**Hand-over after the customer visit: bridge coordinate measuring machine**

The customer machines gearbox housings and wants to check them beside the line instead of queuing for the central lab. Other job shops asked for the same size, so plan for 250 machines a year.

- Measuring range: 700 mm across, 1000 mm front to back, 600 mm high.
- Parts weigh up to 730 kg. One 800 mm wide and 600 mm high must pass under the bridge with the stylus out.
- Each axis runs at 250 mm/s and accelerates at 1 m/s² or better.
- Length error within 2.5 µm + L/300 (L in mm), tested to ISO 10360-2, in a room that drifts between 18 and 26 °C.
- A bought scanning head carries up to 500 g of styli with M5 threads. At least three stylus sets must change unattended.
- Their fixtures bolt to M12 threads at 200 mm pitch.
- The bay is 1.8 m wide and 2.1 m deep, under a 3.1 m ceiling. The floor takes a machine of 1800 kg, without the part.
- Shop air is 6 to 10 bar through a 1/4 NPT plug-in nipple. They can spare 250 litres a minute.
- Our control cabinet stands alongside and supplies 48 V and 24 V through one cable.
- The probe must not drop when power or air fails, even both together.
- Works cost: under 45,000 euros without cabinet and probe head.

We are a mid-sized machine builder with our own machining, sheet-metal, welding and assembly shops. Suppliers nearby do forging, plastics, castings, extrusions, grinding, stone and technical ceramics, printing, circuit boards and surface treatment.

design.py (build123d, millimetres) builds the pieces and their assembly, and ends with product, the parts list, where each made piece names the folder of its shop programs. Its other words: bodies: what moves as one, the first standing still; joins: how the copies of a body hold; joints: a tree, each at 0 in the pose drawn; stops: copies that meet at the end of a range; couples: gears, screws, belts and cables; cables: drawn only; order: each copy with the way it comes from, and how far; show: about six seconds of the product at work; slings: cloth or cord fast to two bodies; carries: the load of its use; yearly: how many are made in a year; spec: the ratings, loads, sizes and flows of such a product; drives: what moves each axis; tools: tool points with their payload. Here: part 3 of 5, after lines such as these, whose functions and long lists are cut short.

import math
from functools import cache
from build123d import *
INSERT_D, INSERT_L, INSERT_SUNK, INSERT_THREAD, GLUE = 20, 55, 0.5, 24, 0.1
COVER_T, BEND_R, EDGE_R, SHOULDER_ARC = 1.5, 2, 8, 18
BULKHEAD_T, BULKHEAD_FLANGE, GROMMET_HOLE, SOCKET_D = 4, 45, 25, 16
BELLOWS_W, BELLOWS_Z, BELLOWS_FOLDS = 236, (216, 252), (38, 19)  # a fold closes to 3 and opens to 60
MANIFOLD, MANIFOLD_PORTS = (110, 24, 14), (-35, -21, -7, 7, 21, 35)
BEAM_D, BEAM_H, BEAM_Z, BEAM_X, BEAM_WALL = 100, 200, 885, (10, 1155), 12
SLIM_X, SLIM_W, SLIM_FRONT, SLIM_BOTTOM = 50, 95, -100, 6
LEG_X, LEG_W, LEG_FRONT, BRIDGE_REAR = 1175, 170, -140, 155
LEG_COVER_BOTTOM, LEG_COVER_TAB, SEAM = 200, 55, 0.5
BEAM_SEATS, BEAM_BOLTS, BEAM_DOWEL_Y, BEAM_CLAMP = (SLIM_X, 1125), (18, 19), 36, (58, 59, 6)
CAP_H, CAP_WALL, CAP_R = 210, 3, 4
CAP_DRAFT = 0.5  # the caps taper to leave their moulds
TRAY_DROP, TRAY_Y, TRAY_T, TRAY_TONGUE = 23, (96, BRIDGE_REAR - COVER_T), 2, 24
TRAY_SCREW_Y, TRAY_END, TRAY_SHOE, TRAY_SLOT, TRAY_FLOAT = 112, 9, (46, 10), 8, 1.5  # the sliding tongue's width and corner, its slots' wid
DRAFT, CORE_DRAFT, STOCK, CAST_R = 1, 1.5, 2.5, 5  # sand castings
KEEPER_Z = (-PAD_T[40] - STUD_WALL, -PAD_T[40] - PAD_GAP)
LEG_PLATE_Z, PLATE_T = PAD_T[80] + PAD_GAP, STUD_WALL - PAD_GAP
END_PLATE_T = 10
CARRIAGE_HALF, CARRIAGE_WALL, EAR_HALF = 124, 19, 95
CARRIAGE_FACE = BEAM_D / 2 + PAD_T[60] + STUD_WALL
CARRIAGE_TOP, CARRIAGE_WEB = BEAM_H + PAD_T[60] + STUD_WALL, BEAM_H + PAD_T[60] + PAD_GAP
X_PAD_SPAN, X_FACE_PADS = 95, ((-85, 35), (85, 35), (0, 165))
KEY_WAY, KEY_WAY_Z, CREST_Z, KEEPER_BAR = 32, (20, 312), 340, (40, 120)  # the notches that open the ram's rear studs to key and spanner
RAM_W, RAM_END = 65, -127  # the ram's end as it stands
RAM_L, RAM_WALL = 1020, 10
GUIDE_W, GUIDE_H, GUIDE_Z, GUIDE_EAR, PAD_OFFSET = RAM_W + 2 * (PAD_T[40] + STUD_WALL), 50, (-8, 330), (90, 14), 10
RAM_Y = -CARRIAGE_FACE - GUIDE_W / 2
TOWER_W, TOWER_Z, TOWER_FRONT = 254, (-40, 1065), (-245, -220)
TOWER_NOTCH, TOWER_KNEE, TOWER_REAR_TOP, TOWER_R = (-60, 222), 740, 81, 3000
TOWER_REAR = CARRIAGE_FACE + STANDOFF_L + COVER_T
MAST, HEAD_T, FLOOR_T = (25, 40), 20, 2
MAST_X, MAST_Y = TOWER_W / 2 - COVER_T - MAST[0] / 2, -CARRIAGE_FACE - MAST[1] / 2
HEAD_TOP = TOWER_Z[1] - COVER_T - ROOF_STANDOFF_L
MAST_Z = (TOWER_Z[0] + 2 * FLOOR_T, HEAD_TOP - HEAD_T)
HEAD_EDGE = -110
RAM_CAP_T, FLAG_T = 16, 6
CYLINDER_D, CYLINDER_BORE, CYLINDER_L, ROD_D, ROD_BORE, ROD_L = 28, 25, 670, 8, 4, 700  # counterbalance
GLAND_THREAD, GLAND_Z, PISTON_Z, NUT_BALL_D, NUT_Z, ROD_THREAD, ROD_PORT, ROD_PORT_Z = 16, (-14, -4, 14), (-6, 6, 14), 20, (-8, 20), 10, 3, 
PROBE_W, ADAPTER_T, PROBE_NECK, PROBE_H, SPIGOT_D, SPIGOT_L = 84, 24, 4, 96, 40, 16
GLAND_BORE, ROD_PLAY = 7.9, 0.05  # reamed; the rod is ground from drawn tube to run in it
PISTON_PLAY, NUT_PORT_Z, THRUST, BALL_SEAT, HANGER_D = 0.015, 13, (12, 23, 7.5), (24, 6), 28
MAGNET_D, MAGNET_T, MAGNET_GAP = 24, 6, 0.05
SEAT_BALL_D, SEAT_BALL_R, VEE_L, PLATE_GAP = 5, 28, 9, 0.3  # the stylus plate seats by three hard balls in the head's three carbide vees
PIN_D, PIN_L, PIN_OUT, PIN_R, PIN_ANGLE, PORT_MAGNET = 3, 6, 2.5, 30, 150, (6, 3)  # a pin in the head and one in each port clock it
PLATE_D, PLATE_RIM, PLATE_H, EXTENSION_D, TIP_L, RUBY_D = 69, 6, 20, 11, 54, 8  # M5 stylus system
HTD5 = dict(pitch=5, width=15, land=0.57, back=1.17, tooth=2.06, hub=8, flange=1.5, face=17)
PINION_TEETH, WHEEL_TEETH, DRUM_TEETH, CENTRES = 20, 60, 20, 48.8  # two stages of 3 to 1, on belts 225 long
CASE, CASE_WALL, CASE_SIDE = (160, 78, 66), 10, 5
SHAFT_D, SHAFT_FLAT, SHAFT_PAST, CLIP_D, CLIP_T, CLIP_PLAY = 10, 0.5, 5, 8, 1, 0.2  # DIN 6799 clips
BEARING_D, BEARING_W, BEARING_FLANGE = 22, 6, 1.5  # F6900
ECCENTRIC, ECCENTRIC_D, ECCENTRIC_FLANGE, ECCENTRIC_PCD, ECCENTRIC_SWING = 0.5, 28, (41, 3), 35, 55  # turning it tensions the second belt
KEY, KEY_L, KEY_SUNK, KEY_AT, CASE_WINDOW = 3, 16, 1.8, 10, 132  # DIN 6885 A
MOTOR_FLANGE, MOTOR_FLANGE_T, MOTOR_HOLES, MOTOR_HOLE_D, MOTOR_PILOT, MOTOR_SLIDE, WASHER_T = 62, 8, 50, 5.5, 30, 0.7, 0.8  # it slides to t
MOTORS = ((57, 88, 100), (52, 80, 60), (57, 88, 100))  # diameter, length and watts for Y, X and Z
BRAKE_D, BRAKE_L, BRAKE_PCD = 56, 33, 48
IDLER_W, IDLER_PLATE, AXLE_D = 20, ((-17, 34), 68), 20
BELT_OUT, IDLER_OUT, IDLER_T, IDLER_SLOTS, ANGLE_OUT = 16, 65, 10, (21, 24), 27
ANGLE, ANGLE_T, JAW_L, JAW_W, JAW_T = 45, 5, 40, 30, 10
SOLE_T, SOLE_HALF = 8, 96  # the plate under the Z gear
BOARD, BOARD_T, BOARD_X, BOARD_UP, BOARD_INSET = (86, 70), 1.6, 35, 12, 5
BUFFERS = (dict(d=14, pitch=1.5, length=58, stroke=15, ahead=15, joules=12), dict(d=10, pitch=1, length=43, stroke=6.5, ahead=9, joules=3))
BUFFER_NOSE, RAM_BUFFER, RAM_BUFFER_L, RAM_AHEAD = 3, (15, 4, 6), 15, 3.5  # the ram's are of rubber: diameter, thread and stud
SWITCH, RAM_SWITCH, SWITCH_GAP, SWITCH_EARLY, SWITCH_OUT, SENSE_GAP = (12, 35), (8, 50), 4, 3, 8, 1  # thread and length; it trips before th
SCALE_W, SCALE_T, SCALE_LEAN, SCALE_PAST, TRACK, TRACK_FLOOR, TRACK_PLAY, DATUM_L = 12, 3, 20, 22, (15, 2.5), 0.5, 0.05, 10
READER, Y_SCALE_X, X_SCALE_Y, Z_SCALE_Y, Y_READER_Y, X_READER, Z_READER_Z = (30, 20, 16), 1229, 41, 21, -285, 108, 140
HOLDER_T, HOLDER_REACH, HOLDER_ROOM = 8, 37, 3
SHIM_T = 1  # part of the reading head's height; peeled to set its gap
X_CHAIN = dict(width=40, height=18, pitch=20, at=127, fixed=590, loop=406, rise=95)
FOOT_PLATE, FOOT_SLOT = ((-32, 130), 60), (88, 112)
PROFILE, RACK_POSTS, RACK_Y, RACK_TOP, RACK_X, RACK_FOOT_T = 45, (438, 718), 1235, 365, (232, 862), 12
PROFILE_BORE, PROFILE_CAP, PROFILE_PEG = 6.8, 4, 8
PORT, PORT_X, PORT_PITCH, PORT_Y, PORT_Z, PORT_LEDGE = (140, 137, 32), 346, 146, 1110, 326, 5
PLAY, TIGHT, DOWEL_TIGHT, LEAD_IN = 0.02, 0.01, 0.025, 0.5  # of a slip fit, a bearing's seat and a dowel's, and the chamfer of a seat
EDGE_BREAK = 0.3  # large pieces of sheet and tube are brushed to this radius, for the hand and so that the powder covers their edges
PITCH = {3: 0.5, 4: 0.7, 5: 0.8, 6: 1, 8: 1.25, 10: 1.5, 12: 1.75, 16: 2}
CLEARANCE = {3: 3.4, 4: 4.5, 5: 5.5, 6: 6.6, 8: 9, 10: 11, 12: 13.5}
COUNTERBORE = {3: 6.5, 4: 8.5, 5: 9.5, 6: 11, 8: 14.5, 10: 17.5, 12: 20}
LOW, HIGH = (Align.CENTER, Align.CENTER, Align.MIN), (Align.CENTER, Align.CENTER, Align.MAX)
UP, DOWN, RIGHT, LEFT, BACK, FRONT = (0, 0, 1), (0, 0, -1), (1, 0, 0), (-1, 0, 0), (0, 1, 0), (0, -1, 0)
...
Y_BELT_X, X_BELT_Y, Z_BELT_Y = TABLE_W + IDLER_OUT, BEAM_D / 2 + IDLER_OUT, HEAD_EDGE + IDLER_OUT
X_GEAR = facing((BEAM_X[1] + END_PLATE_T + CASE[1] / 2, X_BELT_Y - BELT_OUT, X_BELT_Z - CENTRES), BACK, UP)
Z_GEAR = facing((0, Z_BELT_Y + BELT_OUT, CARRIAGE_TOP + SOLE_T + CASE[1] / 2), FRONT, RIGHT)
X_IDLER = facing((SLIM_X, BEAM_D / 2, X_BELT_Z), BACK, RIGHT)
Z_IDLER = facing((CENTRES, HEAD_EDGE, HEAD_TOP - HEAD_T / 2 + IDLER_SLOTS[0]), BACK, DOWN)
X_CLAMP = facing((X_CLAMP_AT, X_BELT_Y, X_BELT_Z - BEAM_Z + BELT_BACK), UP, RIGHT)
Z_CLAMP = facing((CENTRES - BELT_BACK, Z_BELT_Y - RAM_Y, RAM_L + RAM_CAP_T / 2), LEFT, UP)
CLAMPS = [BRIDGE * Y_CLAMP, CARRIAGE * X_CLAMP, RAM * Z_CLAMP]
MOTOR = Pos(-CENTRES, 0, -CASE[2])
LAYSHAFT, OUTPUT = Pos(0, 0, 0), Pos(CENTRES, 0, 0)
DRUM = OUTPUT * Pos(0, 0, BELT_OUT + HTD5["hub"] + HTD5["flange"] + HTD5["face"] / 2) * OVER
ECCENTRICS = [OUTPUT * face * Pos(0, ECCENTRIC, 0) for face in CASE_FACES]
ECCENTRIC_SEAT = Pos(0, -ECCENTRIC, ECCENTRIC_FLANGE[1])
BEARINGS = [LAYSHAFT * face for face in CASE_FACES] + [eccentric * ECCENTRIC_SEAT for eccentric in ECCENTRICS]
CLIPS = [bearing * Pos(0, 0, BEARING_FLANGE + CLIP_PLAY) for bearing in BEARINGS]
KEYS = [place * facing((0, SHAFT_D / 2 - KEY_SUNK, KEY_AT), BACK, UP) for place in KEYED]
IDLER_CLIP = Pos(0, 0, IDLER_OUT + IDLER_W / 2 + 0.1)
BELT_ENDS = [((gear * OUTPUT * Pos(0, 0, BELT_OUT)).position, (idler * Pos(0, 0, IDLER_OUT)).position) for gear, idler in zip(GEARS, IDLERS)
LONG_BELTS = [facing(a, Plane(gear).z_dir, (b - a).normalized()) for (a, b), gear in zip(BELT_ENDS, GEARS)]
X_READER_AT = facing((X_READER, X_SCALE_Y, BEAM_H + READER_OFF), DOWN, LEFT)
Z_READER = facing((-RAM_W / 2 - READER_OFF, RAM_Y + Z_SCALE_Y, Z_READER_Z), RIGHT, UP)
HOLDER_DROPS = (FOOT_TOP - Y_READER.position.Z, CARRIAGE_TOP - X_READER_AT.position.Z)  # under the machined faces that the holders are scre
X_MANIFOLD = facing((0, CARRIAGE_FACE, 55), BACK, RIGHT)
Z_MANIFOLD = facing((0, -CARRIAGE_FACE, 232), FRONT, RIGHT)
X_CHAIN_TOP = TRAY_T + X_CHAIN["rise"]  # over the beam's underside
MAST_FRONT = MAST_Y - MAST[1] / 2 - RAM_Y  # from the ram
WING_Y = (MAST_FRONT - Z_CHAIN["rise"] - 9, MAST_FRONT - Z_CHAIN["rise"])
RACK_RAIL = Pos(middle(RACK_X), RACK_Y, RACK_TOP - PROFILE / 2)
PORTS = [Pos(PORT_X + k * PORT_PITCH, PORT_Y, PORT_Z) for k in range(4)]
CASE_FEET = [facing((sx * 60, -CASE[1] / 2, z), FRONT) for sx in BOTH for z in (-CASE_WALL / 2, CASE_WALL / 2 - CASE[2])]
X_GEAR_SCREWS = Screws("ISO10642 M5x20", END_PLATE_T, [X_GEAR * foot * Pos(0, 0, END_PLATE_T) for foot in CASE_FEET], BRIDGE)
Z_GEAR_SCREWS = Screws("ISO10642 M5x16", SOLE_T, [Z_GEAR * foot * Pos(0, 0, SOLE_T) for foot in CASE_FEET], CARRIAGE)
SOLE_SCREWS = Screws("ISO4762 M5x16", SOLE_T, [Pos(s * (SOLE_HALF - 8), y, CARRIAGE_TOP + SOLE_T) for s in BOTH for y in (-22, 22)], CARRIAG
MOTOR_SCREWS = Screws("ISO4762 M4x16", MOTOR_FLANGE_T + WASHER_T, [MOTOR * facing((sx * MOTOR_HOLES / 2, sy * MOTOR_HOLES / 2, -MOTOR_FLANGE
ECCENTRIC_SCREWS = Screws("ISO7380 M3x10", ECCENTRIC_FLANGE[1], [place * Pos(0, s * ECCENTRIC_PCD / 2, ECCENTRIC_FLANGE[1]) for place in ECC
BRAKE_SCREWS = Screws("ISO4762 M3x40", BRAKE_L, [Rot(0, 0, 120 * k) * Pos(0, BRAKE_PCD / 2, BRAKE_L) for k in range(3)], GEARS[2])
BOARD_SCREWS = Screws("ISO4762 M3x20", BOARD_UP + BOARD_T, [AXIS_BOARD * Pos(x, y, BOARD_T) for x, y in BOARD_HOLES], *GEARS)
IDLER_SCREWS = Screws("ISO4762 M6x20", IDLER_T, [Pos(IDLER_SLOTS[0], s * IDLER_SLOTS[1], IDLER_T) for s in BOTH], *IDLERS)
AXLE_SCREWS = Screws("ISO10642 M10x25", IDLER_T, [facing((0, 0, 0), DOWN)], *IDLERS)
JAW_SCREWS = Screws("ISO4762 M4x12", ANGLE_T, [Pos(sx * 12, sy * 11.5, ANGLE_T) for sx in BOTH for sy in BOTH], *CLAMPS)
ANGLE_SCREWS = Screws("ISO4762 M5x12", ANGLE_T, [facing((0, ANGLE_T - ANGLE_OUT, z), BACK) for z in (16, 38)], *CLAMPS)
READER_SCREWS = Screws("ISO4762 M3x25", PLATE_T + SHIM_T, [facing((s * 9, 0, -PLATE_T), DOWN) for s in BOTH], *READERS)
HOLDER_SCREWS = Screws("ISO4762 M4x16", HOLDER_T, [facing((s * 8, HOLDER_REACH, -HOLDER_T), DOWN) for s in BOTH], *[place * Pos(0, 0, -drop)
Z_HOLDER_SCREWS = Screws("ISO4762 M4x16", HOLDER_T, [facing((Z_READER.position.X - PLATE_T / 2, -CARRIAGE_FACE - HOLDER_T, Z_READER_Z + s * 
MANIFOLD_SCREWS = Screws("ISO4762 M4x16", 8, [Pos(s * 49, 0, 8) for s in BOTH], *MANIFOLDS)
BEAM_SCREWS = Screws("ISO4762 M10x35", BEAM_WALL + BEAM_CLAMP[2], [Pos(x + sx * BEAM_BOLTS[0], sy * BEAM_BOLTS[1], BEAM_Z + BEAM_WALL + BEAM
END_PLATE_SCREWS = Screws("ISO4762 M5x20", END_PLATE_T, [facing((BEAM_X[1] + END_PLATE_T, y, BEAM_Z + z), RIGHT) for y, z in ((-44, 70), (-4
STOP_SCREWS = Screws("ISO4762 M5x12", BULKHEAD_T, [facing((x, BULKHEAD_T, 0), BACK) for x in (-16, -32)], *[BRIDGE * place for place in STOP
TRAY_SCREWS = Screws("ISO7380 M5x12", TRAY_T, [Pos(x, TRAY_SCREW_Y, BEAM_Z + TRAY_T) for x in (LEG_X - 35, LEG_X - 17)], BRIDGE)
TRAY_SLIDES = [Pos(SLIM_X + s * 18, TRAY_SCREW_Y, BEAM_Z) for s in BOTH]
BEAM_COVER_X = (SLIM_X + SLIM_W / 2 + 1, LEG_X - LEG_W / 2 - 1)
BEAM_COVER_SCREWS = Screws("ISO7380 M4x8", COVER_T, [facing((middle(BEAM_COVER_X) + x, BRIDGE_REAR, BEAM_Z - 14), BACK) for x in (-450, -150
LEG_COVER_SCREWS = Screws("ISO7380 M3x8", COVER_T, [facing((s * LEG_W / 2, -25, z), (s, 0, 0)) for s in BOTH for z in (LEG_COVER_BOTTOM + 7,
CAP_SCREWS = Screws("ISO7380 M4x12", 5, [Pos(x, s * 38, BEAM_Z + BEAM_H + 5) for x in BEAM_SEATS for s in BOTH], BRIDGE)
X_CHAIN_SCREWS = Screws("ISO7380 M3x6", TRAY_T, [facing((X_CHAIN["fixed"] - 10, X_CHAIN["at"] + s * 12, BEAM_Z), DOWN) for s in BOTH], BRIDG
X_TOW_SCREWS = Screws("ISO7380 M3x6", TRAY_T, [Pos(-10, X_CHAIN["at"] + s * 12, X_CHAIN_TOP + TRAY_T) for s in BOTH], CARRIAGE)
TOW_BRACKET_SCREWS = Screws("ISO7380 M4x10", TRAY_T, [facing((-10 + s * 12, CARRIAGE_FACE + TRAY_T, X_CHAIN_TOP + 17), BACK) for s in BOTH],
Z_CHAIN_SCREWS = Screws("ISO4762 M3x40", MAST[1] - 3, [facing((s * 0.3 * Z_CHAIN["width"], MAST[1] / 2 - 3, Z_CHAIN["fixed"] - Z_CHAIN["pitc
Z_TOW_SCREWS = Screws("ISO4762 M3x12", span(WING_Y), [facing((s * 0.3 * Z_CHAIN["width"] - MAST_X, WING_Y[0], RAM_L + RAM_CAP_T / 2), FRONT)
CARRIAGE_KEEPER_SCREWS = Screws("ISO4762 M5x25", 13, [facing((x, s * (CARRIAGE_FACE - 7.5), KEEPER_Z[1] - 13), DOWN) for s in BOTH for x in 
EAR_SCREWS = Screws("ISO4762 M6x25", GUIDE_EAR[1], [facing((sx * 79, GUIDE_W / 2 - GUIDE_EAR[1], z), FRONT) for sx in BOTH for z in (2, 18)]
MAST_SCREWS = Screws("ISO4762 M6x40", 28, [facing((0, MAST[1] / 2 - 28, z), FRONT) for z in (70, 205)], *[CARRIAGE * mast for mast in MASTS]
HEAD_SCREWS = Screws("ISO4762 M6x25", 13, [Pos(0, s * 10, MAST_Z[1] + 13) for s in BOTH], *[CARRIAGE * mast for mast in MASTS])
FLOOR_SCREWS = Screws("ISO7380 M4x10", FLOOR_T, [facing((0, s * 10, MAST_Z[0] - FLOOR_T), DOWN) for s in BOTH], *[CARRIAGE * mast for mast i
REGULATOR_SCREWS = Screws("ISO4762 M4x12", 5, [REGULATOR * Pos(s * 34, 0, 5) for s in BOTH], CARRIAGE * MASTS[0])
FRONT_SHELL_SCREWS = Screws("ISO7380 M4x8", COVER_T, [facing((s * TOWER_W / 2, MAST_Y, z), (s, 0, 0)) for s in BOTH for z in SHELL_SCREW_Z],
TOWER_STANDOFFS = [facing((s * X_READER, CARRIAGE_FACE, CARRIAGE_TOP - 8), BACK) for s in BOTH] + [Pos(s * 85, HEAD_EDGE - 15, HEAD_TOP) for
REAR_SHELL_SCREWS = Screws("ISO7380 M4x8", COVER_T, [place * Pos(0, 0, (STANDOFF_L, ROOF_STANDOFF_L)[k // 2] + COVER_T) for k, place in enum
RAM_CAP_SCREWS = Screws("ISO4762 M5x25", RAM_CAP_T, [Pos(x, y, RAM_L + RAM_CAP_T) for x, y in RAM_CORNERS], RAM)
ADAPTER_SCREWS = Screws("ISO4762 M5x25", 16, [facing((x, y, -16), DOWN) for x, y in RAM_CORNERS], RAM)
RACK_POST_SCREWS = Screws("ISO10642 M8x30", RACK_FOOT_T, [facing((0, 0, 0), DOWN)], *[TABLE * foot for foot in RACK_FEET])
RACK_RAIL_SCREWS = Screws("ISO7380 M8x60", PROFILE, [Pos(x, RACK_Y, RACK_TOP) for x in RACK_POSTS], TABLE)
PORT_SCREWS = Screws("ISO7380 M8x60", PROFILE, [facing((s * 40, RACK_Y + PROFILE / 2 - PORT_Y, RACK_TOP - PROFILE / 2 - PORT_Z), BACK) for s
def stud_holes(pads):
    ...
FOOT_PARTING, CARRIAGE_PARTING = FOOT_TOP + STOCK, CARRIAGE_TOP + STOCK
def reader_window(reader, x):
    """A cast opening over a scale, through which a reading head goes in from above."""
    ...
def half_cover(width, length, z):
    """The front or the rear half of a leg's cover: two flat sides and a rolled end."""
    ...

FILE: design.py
def make_leg_cover(edge=EDGE_BREAK):
    with BuildPart() as p:
        half_cover(LEG_W, BRIDGE_REAR - LEG_FRONT, (LEG_COVER_BOTTOM, BEAM_Z - SEAM))
        block(either(LEG_W), (-2 * LEG_W, -LEG_COVER_TAB), (LEG_COVER_BOTTOM, BELLOWS_Z[1] + 4), Mode.SUBTRACT)  # room for the pleats
        break_edges(p.part, COVER_T, edge)
        LEG_COVER_SCREWS.clearance()
    return p.part


SLIM_CAP, LEG_CAP = (SLIM_X, SLIM_W, SLIM_FRONT, 1), (LEG_X, LEG_W, LEG_FRONT, -1)


def cap_shape(x, width, front, inward, inset=0):
    """The cap over one end of the beam as a solid; with an inset, the room inside it."""
    r = width / 2
    corner = (x + inward * (r - inset), BRIDGE_REAR - inset)
    with BuildSketch() as plan:
        add(slot((x, front + r), (x, BRIDGE_REAR - r), width - 2 * inset))
        add(oblong(sorted((x, corner[0])), (0, corner[1])))
        fillet(plan.vertices().sort_by_distance(corner)[0], 2 * CAP_R - inset)
    with BuildPart() as p:
        extrude(Plane.XY.offset(BEAM_Z) * plan.sketch, amount=CAP_H - inset, dir=UP, taper=CAP_DRAFT)
        fillet(p.edges().group_by(Axis.Z)[-1], CAP_R - inset)
    return p.part


def cap_window():
    """The opening for the beam, the belt and the chain tray, in y and z."""
    (near, far), top, lean = (-BEAM_D / 2 - SEAM, BRIDGE_REAR - 2 * CAP_R), BEAM_Z + BEAM_H + SEAM, BEAM_H * slope(CAP_DRAFT)
    return outline([(near - lean, BEAM_Z), (far, BEAM_Z), (far - lean, top), (near, top)])


def cap(x, width, front, inward):
    """The side that faces inward has the window."""
    screws = CAP_SCREWS.part(lambda at: abs(at.X - x) < width)
    with BuildPart() as p:
        add(cap_shape(x, width, front, inward))
        add(cap_shape(x, width, front, inward, CAP_WALL), mode=Mode.SUBTRACT)
        along_x(cap_window(), sorted((x + inward * (width / 2 - 2 * CAP_WALL), x + inward * width)), Mode.SUBTRACT)
        with Locations(*screws.places):
            boss(13, -screws.grip, CAP_H - BEAM_H - screws.grip - 1)
        screws.clearance(CAP_H - BEAM_H - screws.grip)
    return p.part


def make_slim_cap():
    return cap(*SLIM_CAP)


def make_leg_cap():
    return cap(*LEG_CAP)


BEAM_INSERTS = (END_PLATE_SCREWS, CAP_SCREWS, IDLER_SCREWS.moved(X_IDLER), *[STOP_SCREWS.moved(place) for place in STOP_BRACKETS])

def make_beam():
    with BuildPart() as p:
        along_x(oblong(either(BEAM_D / 2), (BEAM_Z, BEAM_Z + BEAM_H), 1.5), BEAM_X)
        along_x(oblong(either(BEAM_D / 2 - BEAM_WALL), (BEAM_Z + BEAM_WALL, BEAM_Z + BEAM_H - BEAM_WALL), 8), BEAM_X, Mode.SUBTRACT)
        BEAM_SCREWS.clearance(BEAM_H)  # the holes in its top let the key in
        dowel_seats([dowel * OVER for dowel in BEAM_DOWELS], 8, PLAY)
        for screws in BEAM_INSERTS:
            screws.inserts()
    return p.part


def make_beam_clamp():
    """It lies in the beam, and spreads the screws' force on the ceramic."""
    length, width, t = BEAM_CLAMP
    with BuildPart() as p:
        along_z(oblong(either(length / 2), either(width / 2), 6), (0, t))
        holes([Pos(sx * BEAM_BOLTS[0], sy * BEAM_BOLTS[1], t) for sx in BOTH for sy in BOTH], CLEARANCE[10], t)
    return p.part


def make_beam_end_plate():
    with BuildPart() as p:
        along_x(oblong((-BEAM_D / 2 - 2, X_GEAR.position.Y + 4), (BEAM_Z + 3, BEAM_Z + BEAM_H + 2), 5), (BEAM_X[1], BEAM_X[1] + END_PLATE_T))
        END_PLATE_SCREWS.clearance()
        X_GEAR_SCREWS.clearance()
    return p.part


def make_stop_bracket():
    t = BULKHEAD_T
    with BuildPart() as p:
        along_z(strip([(-40, 0), (0, 0), (0, STOP_WEB), (X_TRIP + 11, STOP_WEB)], t, t), either(13))
        STOP_SCREWS.clearance()
        holes([STOP_BUFFER], BUFFERS[1]["d"], t)
        holes([STOP_SWITCH], *SWITCH)
    return p.part


def make_chain_tray(edge=EDGE_BREAK):
    (front, rear), top, low = TRAY_Y, BEAM_Z + TRAY_T, BEAM_Z - TRAY_DROP
    root, (shoe, corner) = front + BEND_R + TRAY_T, TRAY_SHOE
    left, centre, right = TRAY_SLIDES[0].position.X - TRAY_END, middle(BEAM_COVER_X), TRAY_SCREWS.places[-1].position.X + TRAY_END
    with BuildPart() as p:
        along_x(strip([(rear, low), (rear, top), (front, top), (front, low)], TRAY_T), BEAM_COVER_X)
        block((centre, right), (root, root + TRAY_TONGUE), (BEAM_Z, top))
        block((left, centre), (root, root + shoe), (BEAM_Z, top))  # it reaches under the beam cover's weight
        break_edges(p.part, TRAY_T, edge, but=lambda at: abs(at.X - middle(BEAM_COVER_X)) > span(BEAM_COVER_X) / 2 + 0.1)  # the tongues lie under the caps
        fillet(p.edges().filter_by(Axis.Z).group_by(Axis.X)[0], corner)
        TRAY_SCREWS.clearance()
        for place in TRAY_SLIDES:
            extrude(place * slot((-TRAY_FLOAT, 0), (TRAY_FLOAT, 0), TRAY_SLOT), amount=TRAY_T, mode=Mode.SUBTRACT)
        X_CHAIN_SCREWS.clearance()
        BEAM_COVER_SCREWS.through(TRAY_T)
    return p.part


def make_beam_cover(edge=EDGE_BREAK):
    top = BEAM_Z + BEAM_H
    with BuildPart() as p:
        along_x(strip([(BRIDGE_REAR, BEAM_Z - TRAY_DROP), (BRIDGE_REAR, top), (X_BELT_Y - 5, top)], COVER_T), BEAM_COVER_X)
        break_edges(p.part, COVER_T, edge)
        BEAM_COVER_SCREWS.clearance()
    return p.part


# ================================================================ carriage and tower
HOSE_PORTS = ([facing((MANIFOLD_PORTS[k], CARRIAGE_FACE, 90), BACK) for k in (1, 2, 3, 4)]  # to the pads inside
              + [facing((s * 88, -CARRIAGE_FACE, BEAM_H + 6), FRONT) for s in BOTH] + [facing((-20, CARRIAGE_FACE, BEAM_H + 9), BACK)])  # to the top pads, and from the reading head
CREST_PORT = facing((-72, -CARRIAGE_FACE, 285), FRONT)
CARRIAGE_DOWELS = within(GUIDES, GUIDE_DOWELS) + within(MASTS, MAST_DOWELS)


def carriage_casting():
    """A saddle over the beam, drafted from its top; its front wall rises on for the upper ram guide."""
    top, low, lean = CARRIAGE_PARTING, KEEPER_Z[1] - STOCK, slope(DRAFT)
    inner, foot = CARRIAGE_FACE - CARRIAGE_WALL, CARRIAGE_FACE + STOCK - 1
    outer, gap, rise = foot + (top - low) * lean, inner + (CARRIAGE_WEB - low) * lean, (CREST_Z - top) * lean
    with BuildPart() as p:
        along_x(outline([(-outer, top), (-foot, low), (-gap, low), (-inner, CARRIAGE_WEB), (inner, CARRIAGE_WEB), (gap, low), (foot, low), (outer, top),
                         (rise - inner, top), (-inner, CREST_Z), (rise - outer, CREST_Z)], [0, 0, 0, CAST_R, CAST_R, 0, 0, 0, 3, 0, 0]), either(2 * CARRIAGE_HALF))
        half = [(CARRIAGE_HALF - (top - low) * lean, low), (CARRIAGE_HALF, top), (EAR_HALF, top), (EAR_HALF - rise, CREST_Z)]
        along_y(outline(half + [(-x, z) for x, z in half[::-1]], [0, 0, CAST_R, CAST_R, CAST_R, CAST_R, 0, 0]), either(2 * CARRIAGE_FACE), Mode.INTERSECT)
        for root, mouth in zip(KEY_WAY_Z, (low - 1, CREST_Z + 1)):
            wide = KEY_WAY + abs(mouth - root) * lean
            along_y(outline([(-KEY_WAY, root), (KEY_WAY, root), (wide, mouth), (-wide, mouth)], [CAST_R, CAST_R, 0, 0]), either(2 * CARRIAGE_FACE), Mode.SUBTRACT)
        reader_window(X_READER_AT, (-40, 20))
    return p.part


def make_carriage():
    with BuildPart() as p:
        add(carriage_casting())
        block(either(2 * CARRIAGE_HALF), either(CARRIAGE_FACE), (KEEPER_Z[1], CREST_Z), Mode.INTERSECT)
        block(either(2 * CARRIAGE_HALF), (-BEAM_D / 2, 2 * CARRIAGE_FACE), (CARRIAGE_TOP, CREST_Z), Mode.SUBTRACT)
        stud_holes(CARRIAGE_PADS)
        holes(HOSE_PORTS, 10, CARRIAGE_WALL + 1)
        holes([CREST_PORT], 25, CARRIAGE_WALL + 3)
        holes([dowel * OVER for dowel in CARRIAGE_DOWELS], 6 - DOWEL_TIGHT, 10)
        holes(TOWER_STANDOFFS[:2], 4, 8)
        holes(TOWER_STANDOFFS[:2], 3.3, 10)
        for turn in (HALF_TURN, FLOOR):
            CARRIAGE_KEEPER_SCREWS.moved(turn).tapped()
        for screws in (*[EAR_SCREWS.moved(guide) for guide in GUIDES], *[MAST_SCREWS.moved(mast) for mast in MASTS]):
            screws.tapped(CARRIAGE_WALL + 3)
        for screws in (MANIFOLD_SCREWS.moved(X_MANIFOLD), MANIFOLD_SCREWS.moved(Z_MANIFOLD), ANGLE_SCREWS.moved(X_CLAMP), TOW_BRACKET_SCREWS, SOLE_SCREWS,
                       HOLDER_SCREWS.moved(X_READER_AT * Pos(0, 0, -HOLDER_DROPS[1])), Z_HOLDER_SCREWS):
            screws.tapped()
    return p.part


def make_sole_plate():
    """With it the Z gear comes off the carriage from above; the notches leave room for a socket on the locknuts, and for the reading head."""
    z = (CARRIAGE_TOP, CARRIAGE_TOP + SOLE_T)
    with BuildPart() as p:
        along_z(oblong(either(SOLE_HALF), (Z_GEAR.position.Y - 4, Z_GEAR.position.Y + CASE[2] + 4), 4), z)
        for s in BOTH:
            along_z(slot((s * X_PAD_SPAN, 0), (s * 2 * X_PAD_SPAN, 0), 27), z, Mode.SUBTRACT)
        along_z(oblong((CASE[0] / 2 + 4, CARRIAGE_HALF), (29, CARRIAGE_FACE), 4), z, Mode.SUBTRACT)
        Z_GEAR_SCREWS.clearance()
        SOLE_SCREWS.clearance()
    return p.part


def make_carriage_keeper():
    """One ties the carriage's walls together at each end, and carries a pad under the beam."""
    with BuildPart() as p:
        along_z(oblong(KEEPER_BAR, either(CARRIAGE_FACE - 0.5), 4), KEEPER_Z)
        stud_holes(CARRIAGE_KEEPER_PADS[1:])
        CARRIAGE_KEEPER_SCREWS.clearance(PLATE_T - CARRIAGE_KEEPER_SCREWS.grip)
    return p.part


def make_ram_guide():
    w, (ear, t) = GUIDE_W / 2, GUIDE_EAR
    half = [(w, -w), (w, w - t), (ear, w - t), (ear, w)]
    with BuildPart() as p:
        along_z(outline(half + [(-x, y) for x, y in half[::-1]], [6, 8.5, 2, 0, 0, 2, 8.5, 6]), either(GUIDE_H / 2))
        along_z(oblong(either(w - PLATE_T), either(w - PLATE_T), 9), either(GUIDE_H / 2), Mode.SUBTRACT)
        stud_holes(GUIDE_STUDS)
        dowel_seats(GUIDE_DOWELS, 6)
        EAR_SCREWS.clearance()
    return p.part


def make_mast():
    with BuildPart() as p:
        block(either(MAST[0] / 2), either(MAST[1] / 2), MAST_Z)
        holes(Z_SWITCHES, RAM_SWITCH[0], 16.5)
        holes(Z_SWITCHES, RAM_SWITCH[0] + 1, MAST[1], 16.5)
        dowel_seats(MAST_DOWELS, 6)
        for screws in (MAST_SCREWS, Z_CHAIN_SCREWS):
            screws.clearance(MAST[1] - screws.grip)
        for screws in (HEAD_SCREWS, FLOOR_SCREWS, REGULATOR_SCREWS):
            screws.tapped()
        for mast in MASTS:
            FRONT_SHELL_SCREWS.seen_from(mast).part(lambda at: abs(at.X) < MAST[0]).tapped()
    return p.part


def make_mast_head():
    x, inner = MAST_X + MAST[0] / 2 - SEAM, MAST_X - MAST[0] / 2 - 2
    half = [(inner, HEAD_EDGE), (inner, -CARRIAGE_FACE), (x, -CARRIAGE_FACE), (x, MAST_Y - MAST[1] / 2 - 8), (30, RAM_Y - 24)]
    with BuildPart() as p:
        along_z(outline(half + [(-u, v) for u, v in half[::-1]], [9, 3, 3, 8, 20, 20, 8, 3, 3, 9]), (MAST_Z[1], HEAD_TOP))
        holes([BALL_NUT], ROD_D + 3, 2 * HEAD_T)
        holes([HANGER * OVER], HANGER_D, HEAD_T)
        blind_threads(TOWER_STANDOFFS[2:], 4, 8)
        IDLER_SCREWS.moved(Z_IDLER).tapped()
        for mast in MASTS:
            HEAD_SCREWS.moved(mast).clearance(HEAD_T - HEAD_SCREWS.grip)
    return p.part


TOWER_BACK = [(TOWER_REAR, TOWER_NOTCH[1]), (TOWER_REAR, TOWER_KNEE), (TOWER_REAR_TOP, TOWER_Z[1])]


def make_front_shell(edge=EDGE_BREAK):
    """The tower's front, which leans back, and its sides as far as the notch for the beam."""
    w, low, high = TOWER_W / 2, Vector(0, TOWER_FRONT[0], TOWER_Z[0]), Vector(0, TOWER_FRONT[1], TOWER_Z[1])
    lean = (high - low).normalized()
    section = strip([(-w, 500), (-w, 0), (w, 0), (w, 500)], COVER_T)
    side = [(low.Y - 10, low.Z), (TOWER_NOTCH[0], low.Z), (TOWER_NOTCH[0], high.Z), (high.Y - 40, high.Z)]
    with BuildPart() as p:
        extrude(Plane(low - lean * 20, x_dir=RIGHT, z_dir=lean) * section, amount=span(TOWER_Z) + 60)
        along_x(outline(side, [0, 3, 0, 0]), either(TOWER_W), Mode.INTERSECT)
        break_edges(p.part, COVER_T, edge)
        FRONT_SHELL_SCREWS.clearance()
    return p.part


def make_tower_cheek(edge=EDGE_BREAK):
    """One is welded to each side of the rear shell, and dressed flush."""
    seam = TOWER_NOTCH[0] + SEAM / 2  # the brake can't fold the whole side with the front
    with BuildPart() as p:
        along_x(outline([(seam, TOWER_NOTCH[1]), *TOWER_BACK, (seam, TOWER_Z[1])], [0, 0, TOWER_R + COVER_T, BEND_R + COVER_T, 0]), either(COVER_T / 2))
        break_edges(p.part, COVER_T, edge)
    return p.part


def make_rear_shell(edge=EDGE_BREAK):
    w = TOWER_W / 2 - COVER_T
    with BuildPart() as p:
        along_x(strip([*TOWER_BACK, (TOWER_FRONT[1] + COVER_T + BEND_R, TOWER_Z[1])], COVER_T, (TOWER_R, BEND_R)), either(w))
        for s in BOTH:
            block((s * (w - SEAM), s * w), (TOWER_FRONT[0], TOWER_NOTCH[0] + SEAM / 2), TOWER_Z, Mode.SUBTRACT)  # room for the front shell
        break_edges(p.part, COVER_T, edge)
        REAR_SHELL_SCREWS.clearance()
    return p.part


def make_tower_floor():
    z, opening = (MAST_Z[0] - FLOOR_T, MAST_Z[0]), either(RAM_W / 2 + 3)
    with BuildPart() as p:
        along_z(oblong(either(TOWER_W / 2 - COVER_T - SEAM), (TOWER_FRONT[0] + COVER_T + SEAM, TOWER_NOTCH[0] - 2), 3), z)
        along_z(oblong(opening, [RAM_Y + y for y in opening], 3), z, Mode.SUBTRACT)
        along_z(oblong((opening[0] - 4, 0), [RAM_Y + Z_SCALE_Y + y for y in either(TRACK[0] / 2 + 3)], 2), z, Mode.SUBTRACT)  # for the scale
        for mast in MASTS:
            FLOOR_SCREWS.moved(mast).clearance()
    return p.part


def make_tow_bracket():
    with BuildPart() as p:
        along_x(strip([(CARRIAGE_FACE, X_CHAIN_TOP + 25), (CARRIAGE_FACE, X_CHAIN_TOP), (X_CHAIN["at"] + X_CHAIN["width"] / 2, X_CHAIN_TOP)], TRAY_T), (-30, 10))
        TOW_BRACKET_SCREWS.clearance()
        X_TOW_SCREWS.clearance()
    return p.part


# ================================================================ ram, counterbalance and probe
def make_ram():
    with BuildPart() as p:
        along_z(oblong(either(RAM_W / 2), either(RAM_W / 2), 1), (0, RAM_L))
        chamfer(p.edges().group_by(Axis.Z)[0], 0.8)
        along_z(oblong(either(RAM_W / 2 - RAM_WALL), either(RAM_W / 2 - RAM_WALL), 5), (0, RAM_L), Mode.SUBTRACT)
        RAM_CAP_SCREWS.inserts()
        ADAPTER_SCREWS.inserts()
    return p.part


def make_ram_cap():
    """Its left wing tows the cable chain, its right wing carries the buffers and the flag for the limit switches, and its tail the belt."""
    w, (front, wing), tail = RAM_W / 2 + 2, WING_Y, Z_CLAMP.position.Y - ANGLE_OUT
    reach, flag, stop = MAST_X + MAST[0] / 2 - 2.5, MAST_FRONT - 0.5 - SENSE_GAP, Z_BUFFERS[0].position.X + 10
    plan = [(-reach, front), (-14, front), (-14, -w), (w, -w), (w, 8), (reach, 8), (reach, flag), (stop, flag), (stop, w + 2), (23, w + 2), (23, tail), (-14, tail), (-14, w), (-w, w),
            (-w, wing), (-reach, wing)]
    with BuildPart() as p:
        along_z(outline(plan, [1, 3, 7, 3, 7, 2, 2, 7, 3, 7, 2, 2, 7, 3, 7, 1]), (RAM_L, RAM_L + RAM_CAP_T))
        block((stop + 10, 2 * reach), either(2 * w), (RAM_L + FLAG_T, RAM_L + RAM_CAP_T), Mode.SUBTRACT)
        holes([RAM_CAP * OVER], GLAND_THREAD, RAM_CAP_T)
        holes([RAM_CAP * Pos(*PROBE_CABLE_HOLE) * OVER], 8, RAM_CAP_T)
        holes(Z_BUFFERS[:1], RAM_BUFFER[1], RAM_CAP_T)
        RAM_CAP_SCREWS.clearance()
        Z_TOW_SCREWS.clearance()
        ANGLE_SCREWS.moved(Z_CLAMP).tapped()
    return p.part


def make_balance_tube():
    with BuildPart() as p:
        along_z(ring(CYLINDER_D, CYLINDER_BORE), (GLAND_Z[1] - CYLINDER_L, GLAND_Z[1]))
    return p.part


def make_gland():
    """It closes the cylinder's top; the air that leaks along the rod keeps it from rubbing."""
    low, collar, high = GLAND_Z
    r, spigot = CYLINDER_D / 2, (CYLINDER_BORE - GLUE) / 2
    with BuildPart() as p:
        spin([*stub(GLAND_THREAD, 1, high, 0), (r, 0), (r, collar), (spigot, collar), (spigot, low + 0.5), (spigot - 0.5, low), (0, low)])
        post(GLAND_BORE, (low, high), Mode.SUBTRACT)
    return p.part


def make_piston():
    """A slice of a ball, so that it can't jam. It is lapped to its honed tube and has no seal: the air that leaks past keeps it from rubbing."""
    low, high, boss = PISTON_Z
    with BuildPart() as p:
        Sphere((CYLINDER_BORE - PISTON_PLAY) / 2)
        post(2 * CYLINDER_BORE, (low, high), Mode.INTERSECT)
        post(14, (0, boss))
        holes([Pos(0, 0, boss)], ROD_D, ROD_THREAD + 2)
        holes([Pos(0, 0, boss)], ROD_D - 1, ROD_THREAD + 4)
    return p.part


def make_balance_rod():
    with BuildPart() as p:
        along_z(ring(GLAND_BORE - ROD_PLAY, ROD_BORE), ROD_Z)
        holes([facing((ROD_D / 2, 0, ROD_Z[0] + ROD_PORT_Z), RIGHT)], ROD_PORT, ROD_D)  # lets the air out above the piston
    return p.part


def make_ball_nut():
    low, high = NUT_Z
    with BuildPart() as p:
        Sphere(NUT_BALL_D / 2)
        post(2 * NUT_BALL_D, (low, 0), Mode.INTERSECT)
        post(NUT_BALL_D, (0, high))
        chamfer(p.edges().sort_by(Axis.Z)[-1], 1)
        holes([Pos(0, 0, low) * OVER], ROD_D, ROD_THREAD + 2)
        holes([Pos(0, 0, low) * OVER], ROD_D - 1, ROD_THREAD + 4)
        post(4, (low, NUT_PORT_Z + 3), Mode.SUBTRACT)
        holes([NUT_PORT], COUNTERBORE[3], 2, -2)
        holes([NUT_PORT], 3, 4.5)
        holes([NUT_PORT], 3 - PITCH[3], NUT_BALL_D / 2 - 1)
    return p.part


def make_ball_seat():
    """It floats on a thrust bearing with flat races, so that the rod finds the gland's axis by itself."""
    d, t = BALL_SEAT
    with BuildPart() as p:
        along_z(ring(d, ROD_D + 1), (0, t))
        cones([Pos(0, 0, t)], NUT_BALL_D * math.sqrt(2) - 2 * (BALL_NUT.position.Z - HEAD_TOP))
    return p.part


def make_thrust_bearing():
    bore, d, t = THRUST
    with BuildPart() as p:
        along_z(ring(d, bore), (0, t))
    return p.part


def make_probe_adapter():
    with BuildPart() as p:
        along_z(oblong(either(PROBE_W / 2), either(PROBE_W / 2), 8), (-ADAPTER_T, 0))
        holes([PROBE * OVER], SPIGOT_D, SPIGOT_L + 0.5)
        cones([PROBE * OVER], SPIGOT_D + 2 * LEAD_IN)
        post(14, (-ADAPTER_T, 0), Mode.SUBTRACT)
        holes([PROBE_CLAMP], 6, PROBE_W / 2, -PROBE_W / 2 + 2)
        ADAPTER_SCREWS.clearance(ADAPTER_T - ADAPTER_SCREWS.grip)
    return p.part


def make_probe():
    seat, apex = -PROBE_NECK - PROBE_H, SEAT_BALL_D / math.sqrt(2)
    low = seat + PLATE_GAP
    with BuildPart() as p:
        along_z(oblong(either(PROBE_W / 2), either(PROBE_W / 2), 8), (low, -PROBE_NECK))
        chamfer(p.edges().group_by(Axis.Z)[0], 5)
        post(PLATE_D, (-PROBE_NECK, 0))
        post(SPIGOT_D - 2 * PLAY, (0, SPIGOT_L))
        block(either(6), (-SPIGOT_D, -SPIGOT_D / 2 + 1), (2, SPIGOT_L), Mode.SUBTRACT)  # the flat that clocks it
        post(MAGNET_D, (low, seat + MAGNET_T), Mode.SUBTRACT)
        for vee in VEES:
            groove = Plane.YZ.offset(SEAT_BALL_R) * outline([(-apex, seat), (apex, seat), (0, seat + apex)])
            extrude(vee * groove, amount=VEE_L / 2, both=True, mode=Mode.SUBTRACT)
        with Locations(PIN):
            post(PIN_D, (seat - PIN_OUT, low))
        chamfer(p.edges().sort_by(Axis.Z)[0], LEAD_IN)
        along_y(oblong(either(28), (low + 14, -PROBE_NECK - 10), 5), (-PROBE_W, 1 - PROBE_W / 2), Mode.SUBTRACT)
    return p.part


def make_holding_magnet():
    with BuildPart() as p:
        post(MAGNET_D, (MAGNET_GAP, MAGNET_T))
    return p.part


def make_stylus_plate():
    r = PLATE_D / 2
    with BuildPart() as p:
        spin([(0, 0), (r - 0.5, 0), (r, -0.5), (r, 1 - PLATE_RIM), (r - 1, -PLATE_RIM), (22, -PLATE_RIM), (10, -PLATE_H + 4), (10, -PLATE_H), (0, -PLATE_H)])
        with Locations(*SEAT_BALLS):
            Sphere(SEAT_BALL_D / 2, mode=Mode.SUBTRACT)
        holes([PIN], CLEARANCE[PIN_D], PLATE_RIM)
        cones([PIN, PIN * Pos(0, 0, -PLATE_RIM) * OVER], CLEARANCE[PIN_D] + 2 * LEAD_IN)
        blind_threads([Pos(0, 0, -PLATE_H) * OVER], 5, 9)
    return p.part


def make_seat_ball():
    with BuildPart() as p:
        Sphere(SEAT_BALL_D / 2)
    return p.part


def extension(length):
    r = EXTENSION_D / 2
    with BuildPart() as p:
        spin([*stub(5, PITCH[5], 7, 0), (r, 0), (r, -length), (0, -length)])
        blind_threads([Pos(0, 0, -length) * OVER], 5, 9)
    return p.part


def make_short_extension():
    return extension(50)


def make_medium_extension():
    return extension(100)


def make_long_extension():
    return extension(200)


def make_stylus():
    r = EXTENSION_D / 2
    with BuildPart() as p:
        spin([(0, 6), (2.5, 6), (2.5, 0), (r, 0), (r, -8), (2.5, -13), (2.5, RUBY_D - TIP_L), (0, RUBY_D - TIP_L)])
    return p.part


def make_ruby():
    with BuildPart() as p:
        with Locations((0, 0, RUBY_D / 2 - TIP_L + 1)):
            Sphere(RUBY_D / 2)
        post(RUBY_D, (RUBY_D - TIP_L, 0), Mode.SUBTRACT)
    return p.part


# ================================================================ drives
LONG_END = DRUM.position.Z + 1
SHAFT_FLATS = ((CASE_WALL - CASE[2], -CASE_WALL), (SHAFT_PAST + 1, LONG_END + 1))
KEYWAYS = [OUTPUT.inverse() * key for key in KEYS]


def make_gear_case():
    """Pulleys and belts go in through the window in its top, where the set screws are reached and the belts' tension is felt."""
    length, width, depth = CASE
    inside = (CASE_WALL - depth, -CASE_WALL)
    with BuildPart() as p:
        along_x(oblong(either(width / 2), (-depth, 0), 1), either(length / 2))
        along_x(oblong(either(width / 2 - CASE_SIDE), inside, 2), either(length / 2), Mode.SUBTRACT)
        along_y(oblong(either(CASE_WINDOW / 2), inside, 6), (0, width), Mode.SUBTRACT)
        holes([LAYSHAFT], BEARING_D - TIGHT, depth)
        holes(ECCENTRICS[:1], ECCENTRIC_D, depth)
        along_z(slot(*[(x - CENTRES, 0) for x in either(MOTOR_SLIDE)], MOTOR_PILOT + 0.1), (-depth, inside[0]), Mode.SUBTRACT)
        cones(BEARINGS[:2], BEARING_D + 2 * LEAD_IN)
        cones(ECCENTRICS, ECCENTRIC_D + 2 * LEAD_IN)
        blind_threads(CASE_FEET, 5, 12)
        for screws in (MOTOR_SCREWS, BRAKE_SCREWS, BOARD_SCREWS, ECCENTRIC_SCREWS):
            screws.tapped(CASE_WALL)
    return p.part

def make_eccentric():
    """A pair carries the output shaft; turned alike with a pin spanner, they move it up to 0.4 either way."""
    (d, t), r = ECCENTRIC_FLANGE, (ECCENTRIC_D - 2 * PLAY) / 2
    with BuildPart() as p:
        spin([(0, 1 - CASE_WALL), (r - LEAD_IN, 1 - CASE_WALL), (r, 1 + LEAD_IN - CASE_WALL), (r, 0), (d / 2, 0), (d / 2, t), (0, t)])
        holes([ECCENTRIC_SEAT], BEARING_D - TIGHT, t + CASE_WALL)
        cones([ECCENTRIC_SEAT], BEARING_D + 2 * LEAD_IN)
        with BuildSketch():
            for angle in (90, 270):
                SlotArc(Edge.make_circle(ECCENTRIC_PCD / 2, start_angle=angle - ECCENTRIC_SWING, end_angle=angle + ECCENTRIC_SWING), CLEARANCE[3])
        extrude(amount=t, mode=Mode.SUBTRACT)
        holes([Pos(s * ECCENTRIC_PCD / 2, 0, t) for s in BOTH], 3, t)
    return p.part


def key_plan():
    return slot(*[(x, 0) for x in either((KEY_L - KEY) / 2)], KEY)


def shaft(end, clips, flats=(), keyways=()):
    r, start = (SHAFT_D - PLAY) / 2, clips[1].position.Z + BEARING_FLANGE + CLIP_PLAY - SHAFT_PAST
    with BuildPart() as p:
        spin([(0, start), (r - 0.5, start), (r, start + 0.5), (r, end - 0.5), (r - 0.5, end), (0, end)])
        for clip in clips:
            extrude(clip * Pos(0, 0, -PLAY) * ring(SHAFT_D + 2, CLIP_D), amount=CLIP_T + 0.05, mode=Mode.SUBTRACT)
        for z in flats:
            block(either(r), (SHAFT_D / 2 - SHAFT_FLAT, SHAFT_D), z, Mode.SUBTRACT)
        for keyway in keyways:
            extrude(keyway * key_plan(), amount=KEY, dir=BACK, mode=Mode.SUBTRACT)
    return p.part


def make_short_shaft():
    return shaft(SHAFT_PAST, CLIPS[:2], SHAFT_FLATS[:1])


def make_brake_shaft():
    return shaft(LONG_END, CLIPS[:2], SHAFT_FLATS)


def make_long_shaft():
    return shaft(LONG_END, [OUTPUT.inverse() * clip for clip in CLIPS[2:]], keyways=KEYWAYS)


def make_key():
    with BuildPart() as p:
        along_z(key_plan(), (0, KEY))
    return p.part


def make_outer_ring():
    with BuildPart() as p:
        along_z(ring(BEARING_D, 18), (BEARING_FLANGE - BEARING_W, BEARING_FLANGE))
        along_z(ring(BEARING_D + 3, 18), (0, BEARING_FLANGE))
    return p.part


def make_inner_ring():
    with BuildPart() as p:
        along_z(ring(17.9, SHAFT_D), (BEARING_FLANGE - BEARING_W, BEARING_FLANGE))
    return p.part


def make_clip():
    with BuildPart() as p:
        along_z(ring(2 * CLIP_D, CLIP_D), (0, CLIP_T))
        block((0, 2 * CLIP_D), either(0.42 * CLIP_D), (0, CLIP_T), Mode.SUBTRACT)
    return p.part


def pitch_radius(belt, teeth):
    return teeth * belt["pitch"] / (2 * math.pi)


def toothed_rim(belt, teeth, z):
    r, pitch = pitch_radius(belt, teeth) - belt["land"], belt["pitch"]
    with BuildSketch() as rim:
        Circle(r)
        with PolarLocations(r - belt["tooth"] - 0.1 + 0.3 * pitch, teeth):
            Circle(0.3 * pitch, mode=Mode.SUBTRACT)
    along_z(rim.sketch, z)


def pulley_hub(belt, teeth):
    return min(2 * pitch_radius(belt, teeth) + 4, 26)


def make_pulley(belt, teeth, keyed=False):
    hub, rim = belt["hub"], belt["hub"] + belt["flange"]
    with BuildPart() as p:
        post(pulley_hub(belt, teeth), (0, hub))
        toothed_rim(belt, teeth, (rim, rim + belt["face"]))
        for z in (hub, rim + belt["face"]):
            post(2 * pitch_radius(belt, teeth) + 4, (z, z + belt["flange"]))
        post(SHAFT_D, (0, 2 * rim + belt["face"]), Mode.SUBTRACT)
        cones([OVER, Pos(0, 0, rim + belt["face"] + belt["flange"])], SHAFT_D + 2 * LEAD_IN)
        holes([facing((0, 0, 4), FRONT)], 4, 15)
        if keyed:
            block(either(KEY / 2), (0, SHAFT_D / 2 + KEY - KEY_SUNK + 0.2), (0, 2 * rim + belt["face"]), Mode.SUBTRACT)
    return p.part


def make_idler():
    with BuildPart() as p:
        toothed_rim(HTD5, DRUM_TEETH, either(HTD5["face"] / 2))
        for s in BOTH:
            post(2 * pitch_radius(HTD5, DRUM_TEETH) + 4, (s * HTD5["face"] / 2, s * IDLER_W / 2))
        post(SHAFT_D + PLAY, either(IDLER_W), Mode.SUBTRACT)
    return p.part


def tooth(belt, at):
    """The corners of a belt's tooth, along the belt and inward from its land."""
    pitch = belt["pitch"]
    return [(at - 0.3 * pitch, 0), (at - 0.17 * pitch, belt["tooth"]), (at + 0.17 * pitch, belt["tooth"]), (at + 0.3 * pitch, 0)]


def make_belt(belt, teeth, centres, phase=0):
    radii, pitch = [pitch_radius(belt, n) for n in teeth], belt["pitch"]
    lean = math.asin((radii[1] - radii[0]) / centres)
    along, out = Vector(math.cos(lean), math.sin(lean)), Vector(-math.sin(lean), math.cos(lean))
    run = centres * math.cos(lean)

    def loop(lift, corners):
        a, b = (r + lift for r in radii)
        upper = [out * a, *[out * (a - depth) + along * s for s, depth in corners], out * a + along * run]
        lower = [Vector(at.X, -at.Y) for at in upper]
        with BuildSketch() as figure:
            with BuildLine():
                add(Wire.make_polygon(upper, close=False))
                ThreePointArc(upper[-1], (centres + b, 0), lower[-1])
                add(Wire.make_polygon(lower, close=False))
                ThreePointArc(lower[0], (-a, 0), upper[0])
            make_face()
        return figure.face().outer_wire()

    spots = [phase % pitch + k * pitch for k in range(int(run / pitch) + 1)]
    free = [at for at in spots if 2 * pitch < at < run - 4 * pitch]
    with BuildPart() as p:
        extrude(Face(loop(belt["back"], []), [loop(-belt["land"], [corner for at in free for corner in tooth(belt, at)])]), amount=belt["width"] / 2, both=True)
    return p.part


def belt_centres(k):
    return (BELT_ENDS[k][1] - BELT_ENDS[k][0]).length


def make_long_belt(k):
    return make_belt(HTD5, (DRUM_TEETH, DRUM_TEETH), belt_centres(k), (LONG_BELTS[k].inverse() * CLAMPS[k]).position.X)


def make_belt_clamp():
    land = -HTD5["back"] - HTD5["land"]
    grooves = [(s, land - depth + 0.1 * (not depth)) for k in range(-5, 6) for s, depth in tooth(HTD5, k * HTD5["pitch"])]
    with BuildPart() as p:
        block(either(JAW_L / 2), either(JAW_W / 2), (-JAW_T, 0))
        along_y(outline([(grooves[0][0], 1), *grooves, (grooves[-1][0], 1)]), either(HTD5["width"] / 2 + 0.2), Mode.SUBTRACT)
        JAW_SCREWS.tapped(JAW_T)
    return p.part


def make_belt_angle():
    """It takes the belt's pull to the slide; the belt's free length gives way to any other force."""
    with BuildPart() as p:
        block(either(JAW_L / 2), (-ANGLE_OUT, ANGLE - ANGLE_OUT), (0, ANGLE_T))
        block(either(JAW_L / 2), (-ANGLE_OUT, ANGLE_T - ANGLE_OUT), (0, ANGLE))
        JAW_SCREWS.clearance()
        ANGLE_SCREWS.clearance()
    return p.part


def make_idler_plate():
    (x, y), (ends, width) = IDLER_SLOTS, IDLER_PLATE
    with BuildPart() as p:
        along_z(oblong(ends, either(width / 2), 5), (0, IDLER_T))
        AXLE_SCREWS.clearance()
        for s in BOTH:
            along_z(slot((x - 3, s * y), (x + 3, s * y), 7.2), (0, IDLER_T), Mode.SUBTRACT)  # to tension the belt
    return p.part


def make_idler_axle():
    r, journal, shoulder, clip = AXLE_D / 2, (SHAFT_D - PLAY) / 2, IDLER_OUT - IDLER_W / 2 - 0.05, IDLER_CLIP.position.Z
    with BuildPart() as p:
        spin([(0, IDLER_T), (r, IDLER_T), (r, shoulder - 1), (r - 1, shoulder), (journal, shoulder),
              (journal, clip - PLAY), (CLIP_D / 2, clip - PLAY), (CLIP_D / 2, clip + CLIP_T + 0.03), (journal, clip + CLIP_T + 0.03), (journal, clip + 2.5), (journal - 0.5, clip + 3), (0, clip + 3)])
        AXLE_SCREWS.tapped()
        holes([facing((r, 0, shoulder - 12), RIGHT)], 5, AXLE_D)  # for a tommy bar
    return p.part


def make_motor(k):
    d, length, _ = MOTORS[k]
    with BuildPart() as p:
        along_z(oblong(either(MOTOR_FLANGE / 2), either(MOTOR_FLANGE / 2), 5), (-MOTOR_FLANGE_T, 0))
        post(d, (16 - length, 0))
        post(d - 8, (-length, 0))  # encoder
        post(MOTOR_PILOT, (0, 3))
        post(SHAFT_D + 0.1, (-40, 3), Mode.SUBTRACT)
        holes(MOTOR_SCREWS.seen_from(MOTOR).places, MOTOR_HOLE_D, MOTOR_SCREWS.grip)
    return p.part


def make_motor_shaft():
    with BuildPart() as p:
        post(SHAFT_D - PLAY, (-39.9, 31))
        chamfer(p.edges().sort_by(Axis.Z)[-1], LEAD_IN)
        block(either(SHAFT_D), (SHAFT_D / 2 - SHAFT_FLAT, SHAFT_D), (6, 31), Mode.SUBTRACT)
    return p.part


def make_brake():
    with BuildPart() as p:
        along_z(ring(BRAKE_D, 26.1), (0, BRAKE_L))
        BRAKE_SCREWS.clearance()
    return p.part


def make_brake_hub():
    with BuildPart() as p:
        along_z(ring(26, SHAFT_D), (7, BRAKE_L))
        block(either(3), (SHAFT_D / 2 - SHAFT_FLAT + PLAY / 2, SHAFT_D), (7, BRAKE_L))
    return p.part


def circuit_board(size):
    with BuildPart() as p:
        along_z(oblong(either(size[0] / 2), either(size[1] / 2)), (0, BOARD_T))
        holes([Pos(sx * (size[0] / 2 - BOARD_INSET), sy * (size[1] / 2 - BOARD_INSET), BOARD_T) for sx in BOTH for sy in BOTH], 3.2, BOARD_T)
    return p.part


def make_axis_board():
    return circuit_board(BOARD)


def make_spacer():
    with BuildPart() as p:
        along_z(ring(6, 3.2), (0, BOARD_UP))
    return p.part


def reader_holder(drop):
    """It hangs a reading head from a machined top face, and lifts out with it when the shim is to be peeled."""
    length, near, top = either(READER[0] / 2), -READER[1] / 2, -drop - HOLDER_T
    with BuildPart() as p:
        along_z(oblong(length, (near, HOLDER_REACH + 8), 2), (top, -drop))
        along_z(oblong(length, (near, -near), 2), (-drop, 0))
        READER_SCREWS.clearance(-top - PLATE_T)
        HOLDER_SCREWS.moved(Pos(0, 0, -drop)).clearance()
    return p.part


def make_y_reader_holder():
    return reader_holder(HOLDER_DROPS[0])


def make_x_reader_holder():
    return reader_holder(HOLDER_DROPS[1])


def make_z_reader_holder():
    x, y, z = Z_READER.position
    half = [(-CARRIAGE_FACE, 32), (-CARRIAGE_FACE - HOLDER_T, 32), (-CARRIAGE_FACE - HOLDER_T, READER[0] / 2), (y - READER[1] / 2, READER[0] / 2)]
    with BuildPart() as p:
        along_x(outline([(u, z + v) for u, v in half] + [(u, z - v) for u, v in half[::-1]], [1, 1, 6.5, 2, 2, 6.5, 1, 1]), (x - PLATE_T, x))
        READER_SCREWS.moved(Z_READER).clearance()
        Z_HOLDER_SCREWS.clearance()
    return p.part


def make_reader_shim():
    with BuildPart() as p:
        Box(*READER[:2], SHIM_T, align=LOW)
        READER_SCREWS.clearance()
    return p.part


def make_reading_head():
    with BuildPart() as p:
        block(either(READER[0] / 2), either(READER[1] / 2), (SHIM_T, READER[2]))
        READER_SCREWS.inserts()
    return p.part


def chain_bolts(chain, runs):
    """The threads in the end links."""
    return [facing((chain["pitch"] / 2 - run, s * 0.3 * chain["width"], way * chain["rise"] / 2), (0, 0, way)) for run, way in zip(runs, BOTH) for s in BOTH]


def make_chain(chain, runs, d):
    r, h, w, pitch = chain["rise"] / 2, chain["height"], chain["width"], chain["pitch"]

    def band(outer, inner):
        with BuildSketch() as side:
            add(ring(2 * outer, 2 * inner))
            split(bisect_by=Plane.YZ)
            for run, s in zip(runs, BOTH):
                add(oblong((-run, 0), sorted((s * inner, s * outer))))
        return side.sketch

    links = [Pos(-k * pitch, 0, s * (r - h / 2)) for run, s in zip(runs, BOTH) for k in range(int(run / pitch) - 1)]
    links += [Rot(0, a, 0) * Pos(0, 0, r - h / 2) for a in range(30, 180, 30)]
    with BuildPart() as p:
        along_y(band(r, r - h), either(w / 2))
        along_y(band(r - 3, r - h + 2), either(w / 2 - 3), Mode.SUBTRACT)
        with Locations(*links):
            Box(0.6 * pitch, w - 6, h + 6, mode=Mode.SUBTRACT)
        add(make_chain_end(chain, runs, 0), mode=Mode.SUBTRACT)
        holes(chain_bolts(chain, runs)[:2], d, 4)
    return p.part


def make_chain_end(chain, runs, d):
    """The moving end link: a plate whose two lugs snap into the chain's last eyes."""
    w, top, eye = chain["width"] / 2, chain["rise"] / 2, 0.75 * chain["pitch"] - runs[1]
    with BuildPart() as p:
        block((-runs[1], chain["pitch"] - runs[1]), either(w), (top - 3, top))
        for s in BOTH:
            block((eye - 4, eye + 4), (s * (w - 4.5), s * (w - 3)), (top - 13, top))
            with Locations(facing((eye, s * (w - 3), top - 9), (0, s, 0))):
                post(4, (-1, 0.7))
        if d:
            holes(chain_bolts(chain, runs)[2:], d, 4)
    return p.part


# ================================================================ rack, styli and console
def rack_section():
    """45 x 45 profile with four slots of 10."""
    h = PROFILE / 2
    with BuildSketch() as section:
        RectangleRounded(PROFILE, PROFILE, 3)
        Circle(PROFILE_BORE / 2, mode=Mode.SUBTRACT)
        side = [(h + 1, 5), (h - 5, 5), (h - 5, 10), (h - 9, 10), (h - 14, 5)]
        with PolarLocations(0, 4):
            add(outline(side + [(x, -y) for x, y in side[::-1]], [0, 0.5, 1, 1, 1, 1, 1, 1, 0.5, 0]), mode=Mode.SUBTRACT)
    return section.sketch


def make_rack_post():
    length = RACK_TOP - PROFILE - RACK_FOOT_T
    with BuildPart() as p:
        along_z(rack_section(), (0, length))
        holes([OVER, Pos(0, 0, length)], 8, 21)
    return p.part


def make_rack_rail():
    with BuildPart() as p:
        along_x(rack_section(), either(span(RACK_X) / 2))
        RACK_RAIL_SCREWS.seen_from(RACK_RAIL).clearance()
        for port in PORTS:
            PORT_SCREWS.moved(port).seen_from(RACK_RAIL).clearance()
    return p.part


def make_rail_cap():
    with BuildPart() as p:
        along_z(oblong(either(PROFILE / 2), either(PROFILE / 2), 3), (0, PROFILE_CAP))
        fillet(p.edges().group_by(Axis.Z)[-1], 1.5)
        post(PROFILE_BORE + 2 * PLAY, (-PROFILE_PEG, 0))
        chamfer(p.edges().sort_by(Axis.Z)[0], LEAD_IN)
    return p.part


def make_rack_foot():
    ends, width = FOOT_PLATE
    with BuildPart() as p:
        along_z(oblong(ends, either(width / 2), 12), (0, RACK_FOOT_T))
        along_z(slot(*[(x, 0) for x in FOOT_SLOT], CLEARANCE[12]), (0, RACK_FOOT_T), Mode.SUBTRACT)
        RACK_POST_SCREWS.clearance()
    return p.part


PORT_FORK, PORT_POCKET, PORT_LEAD_IN = PORT_LEDGE + PLATE_RIM - 1, PLATE_D + 0.4, 1.5
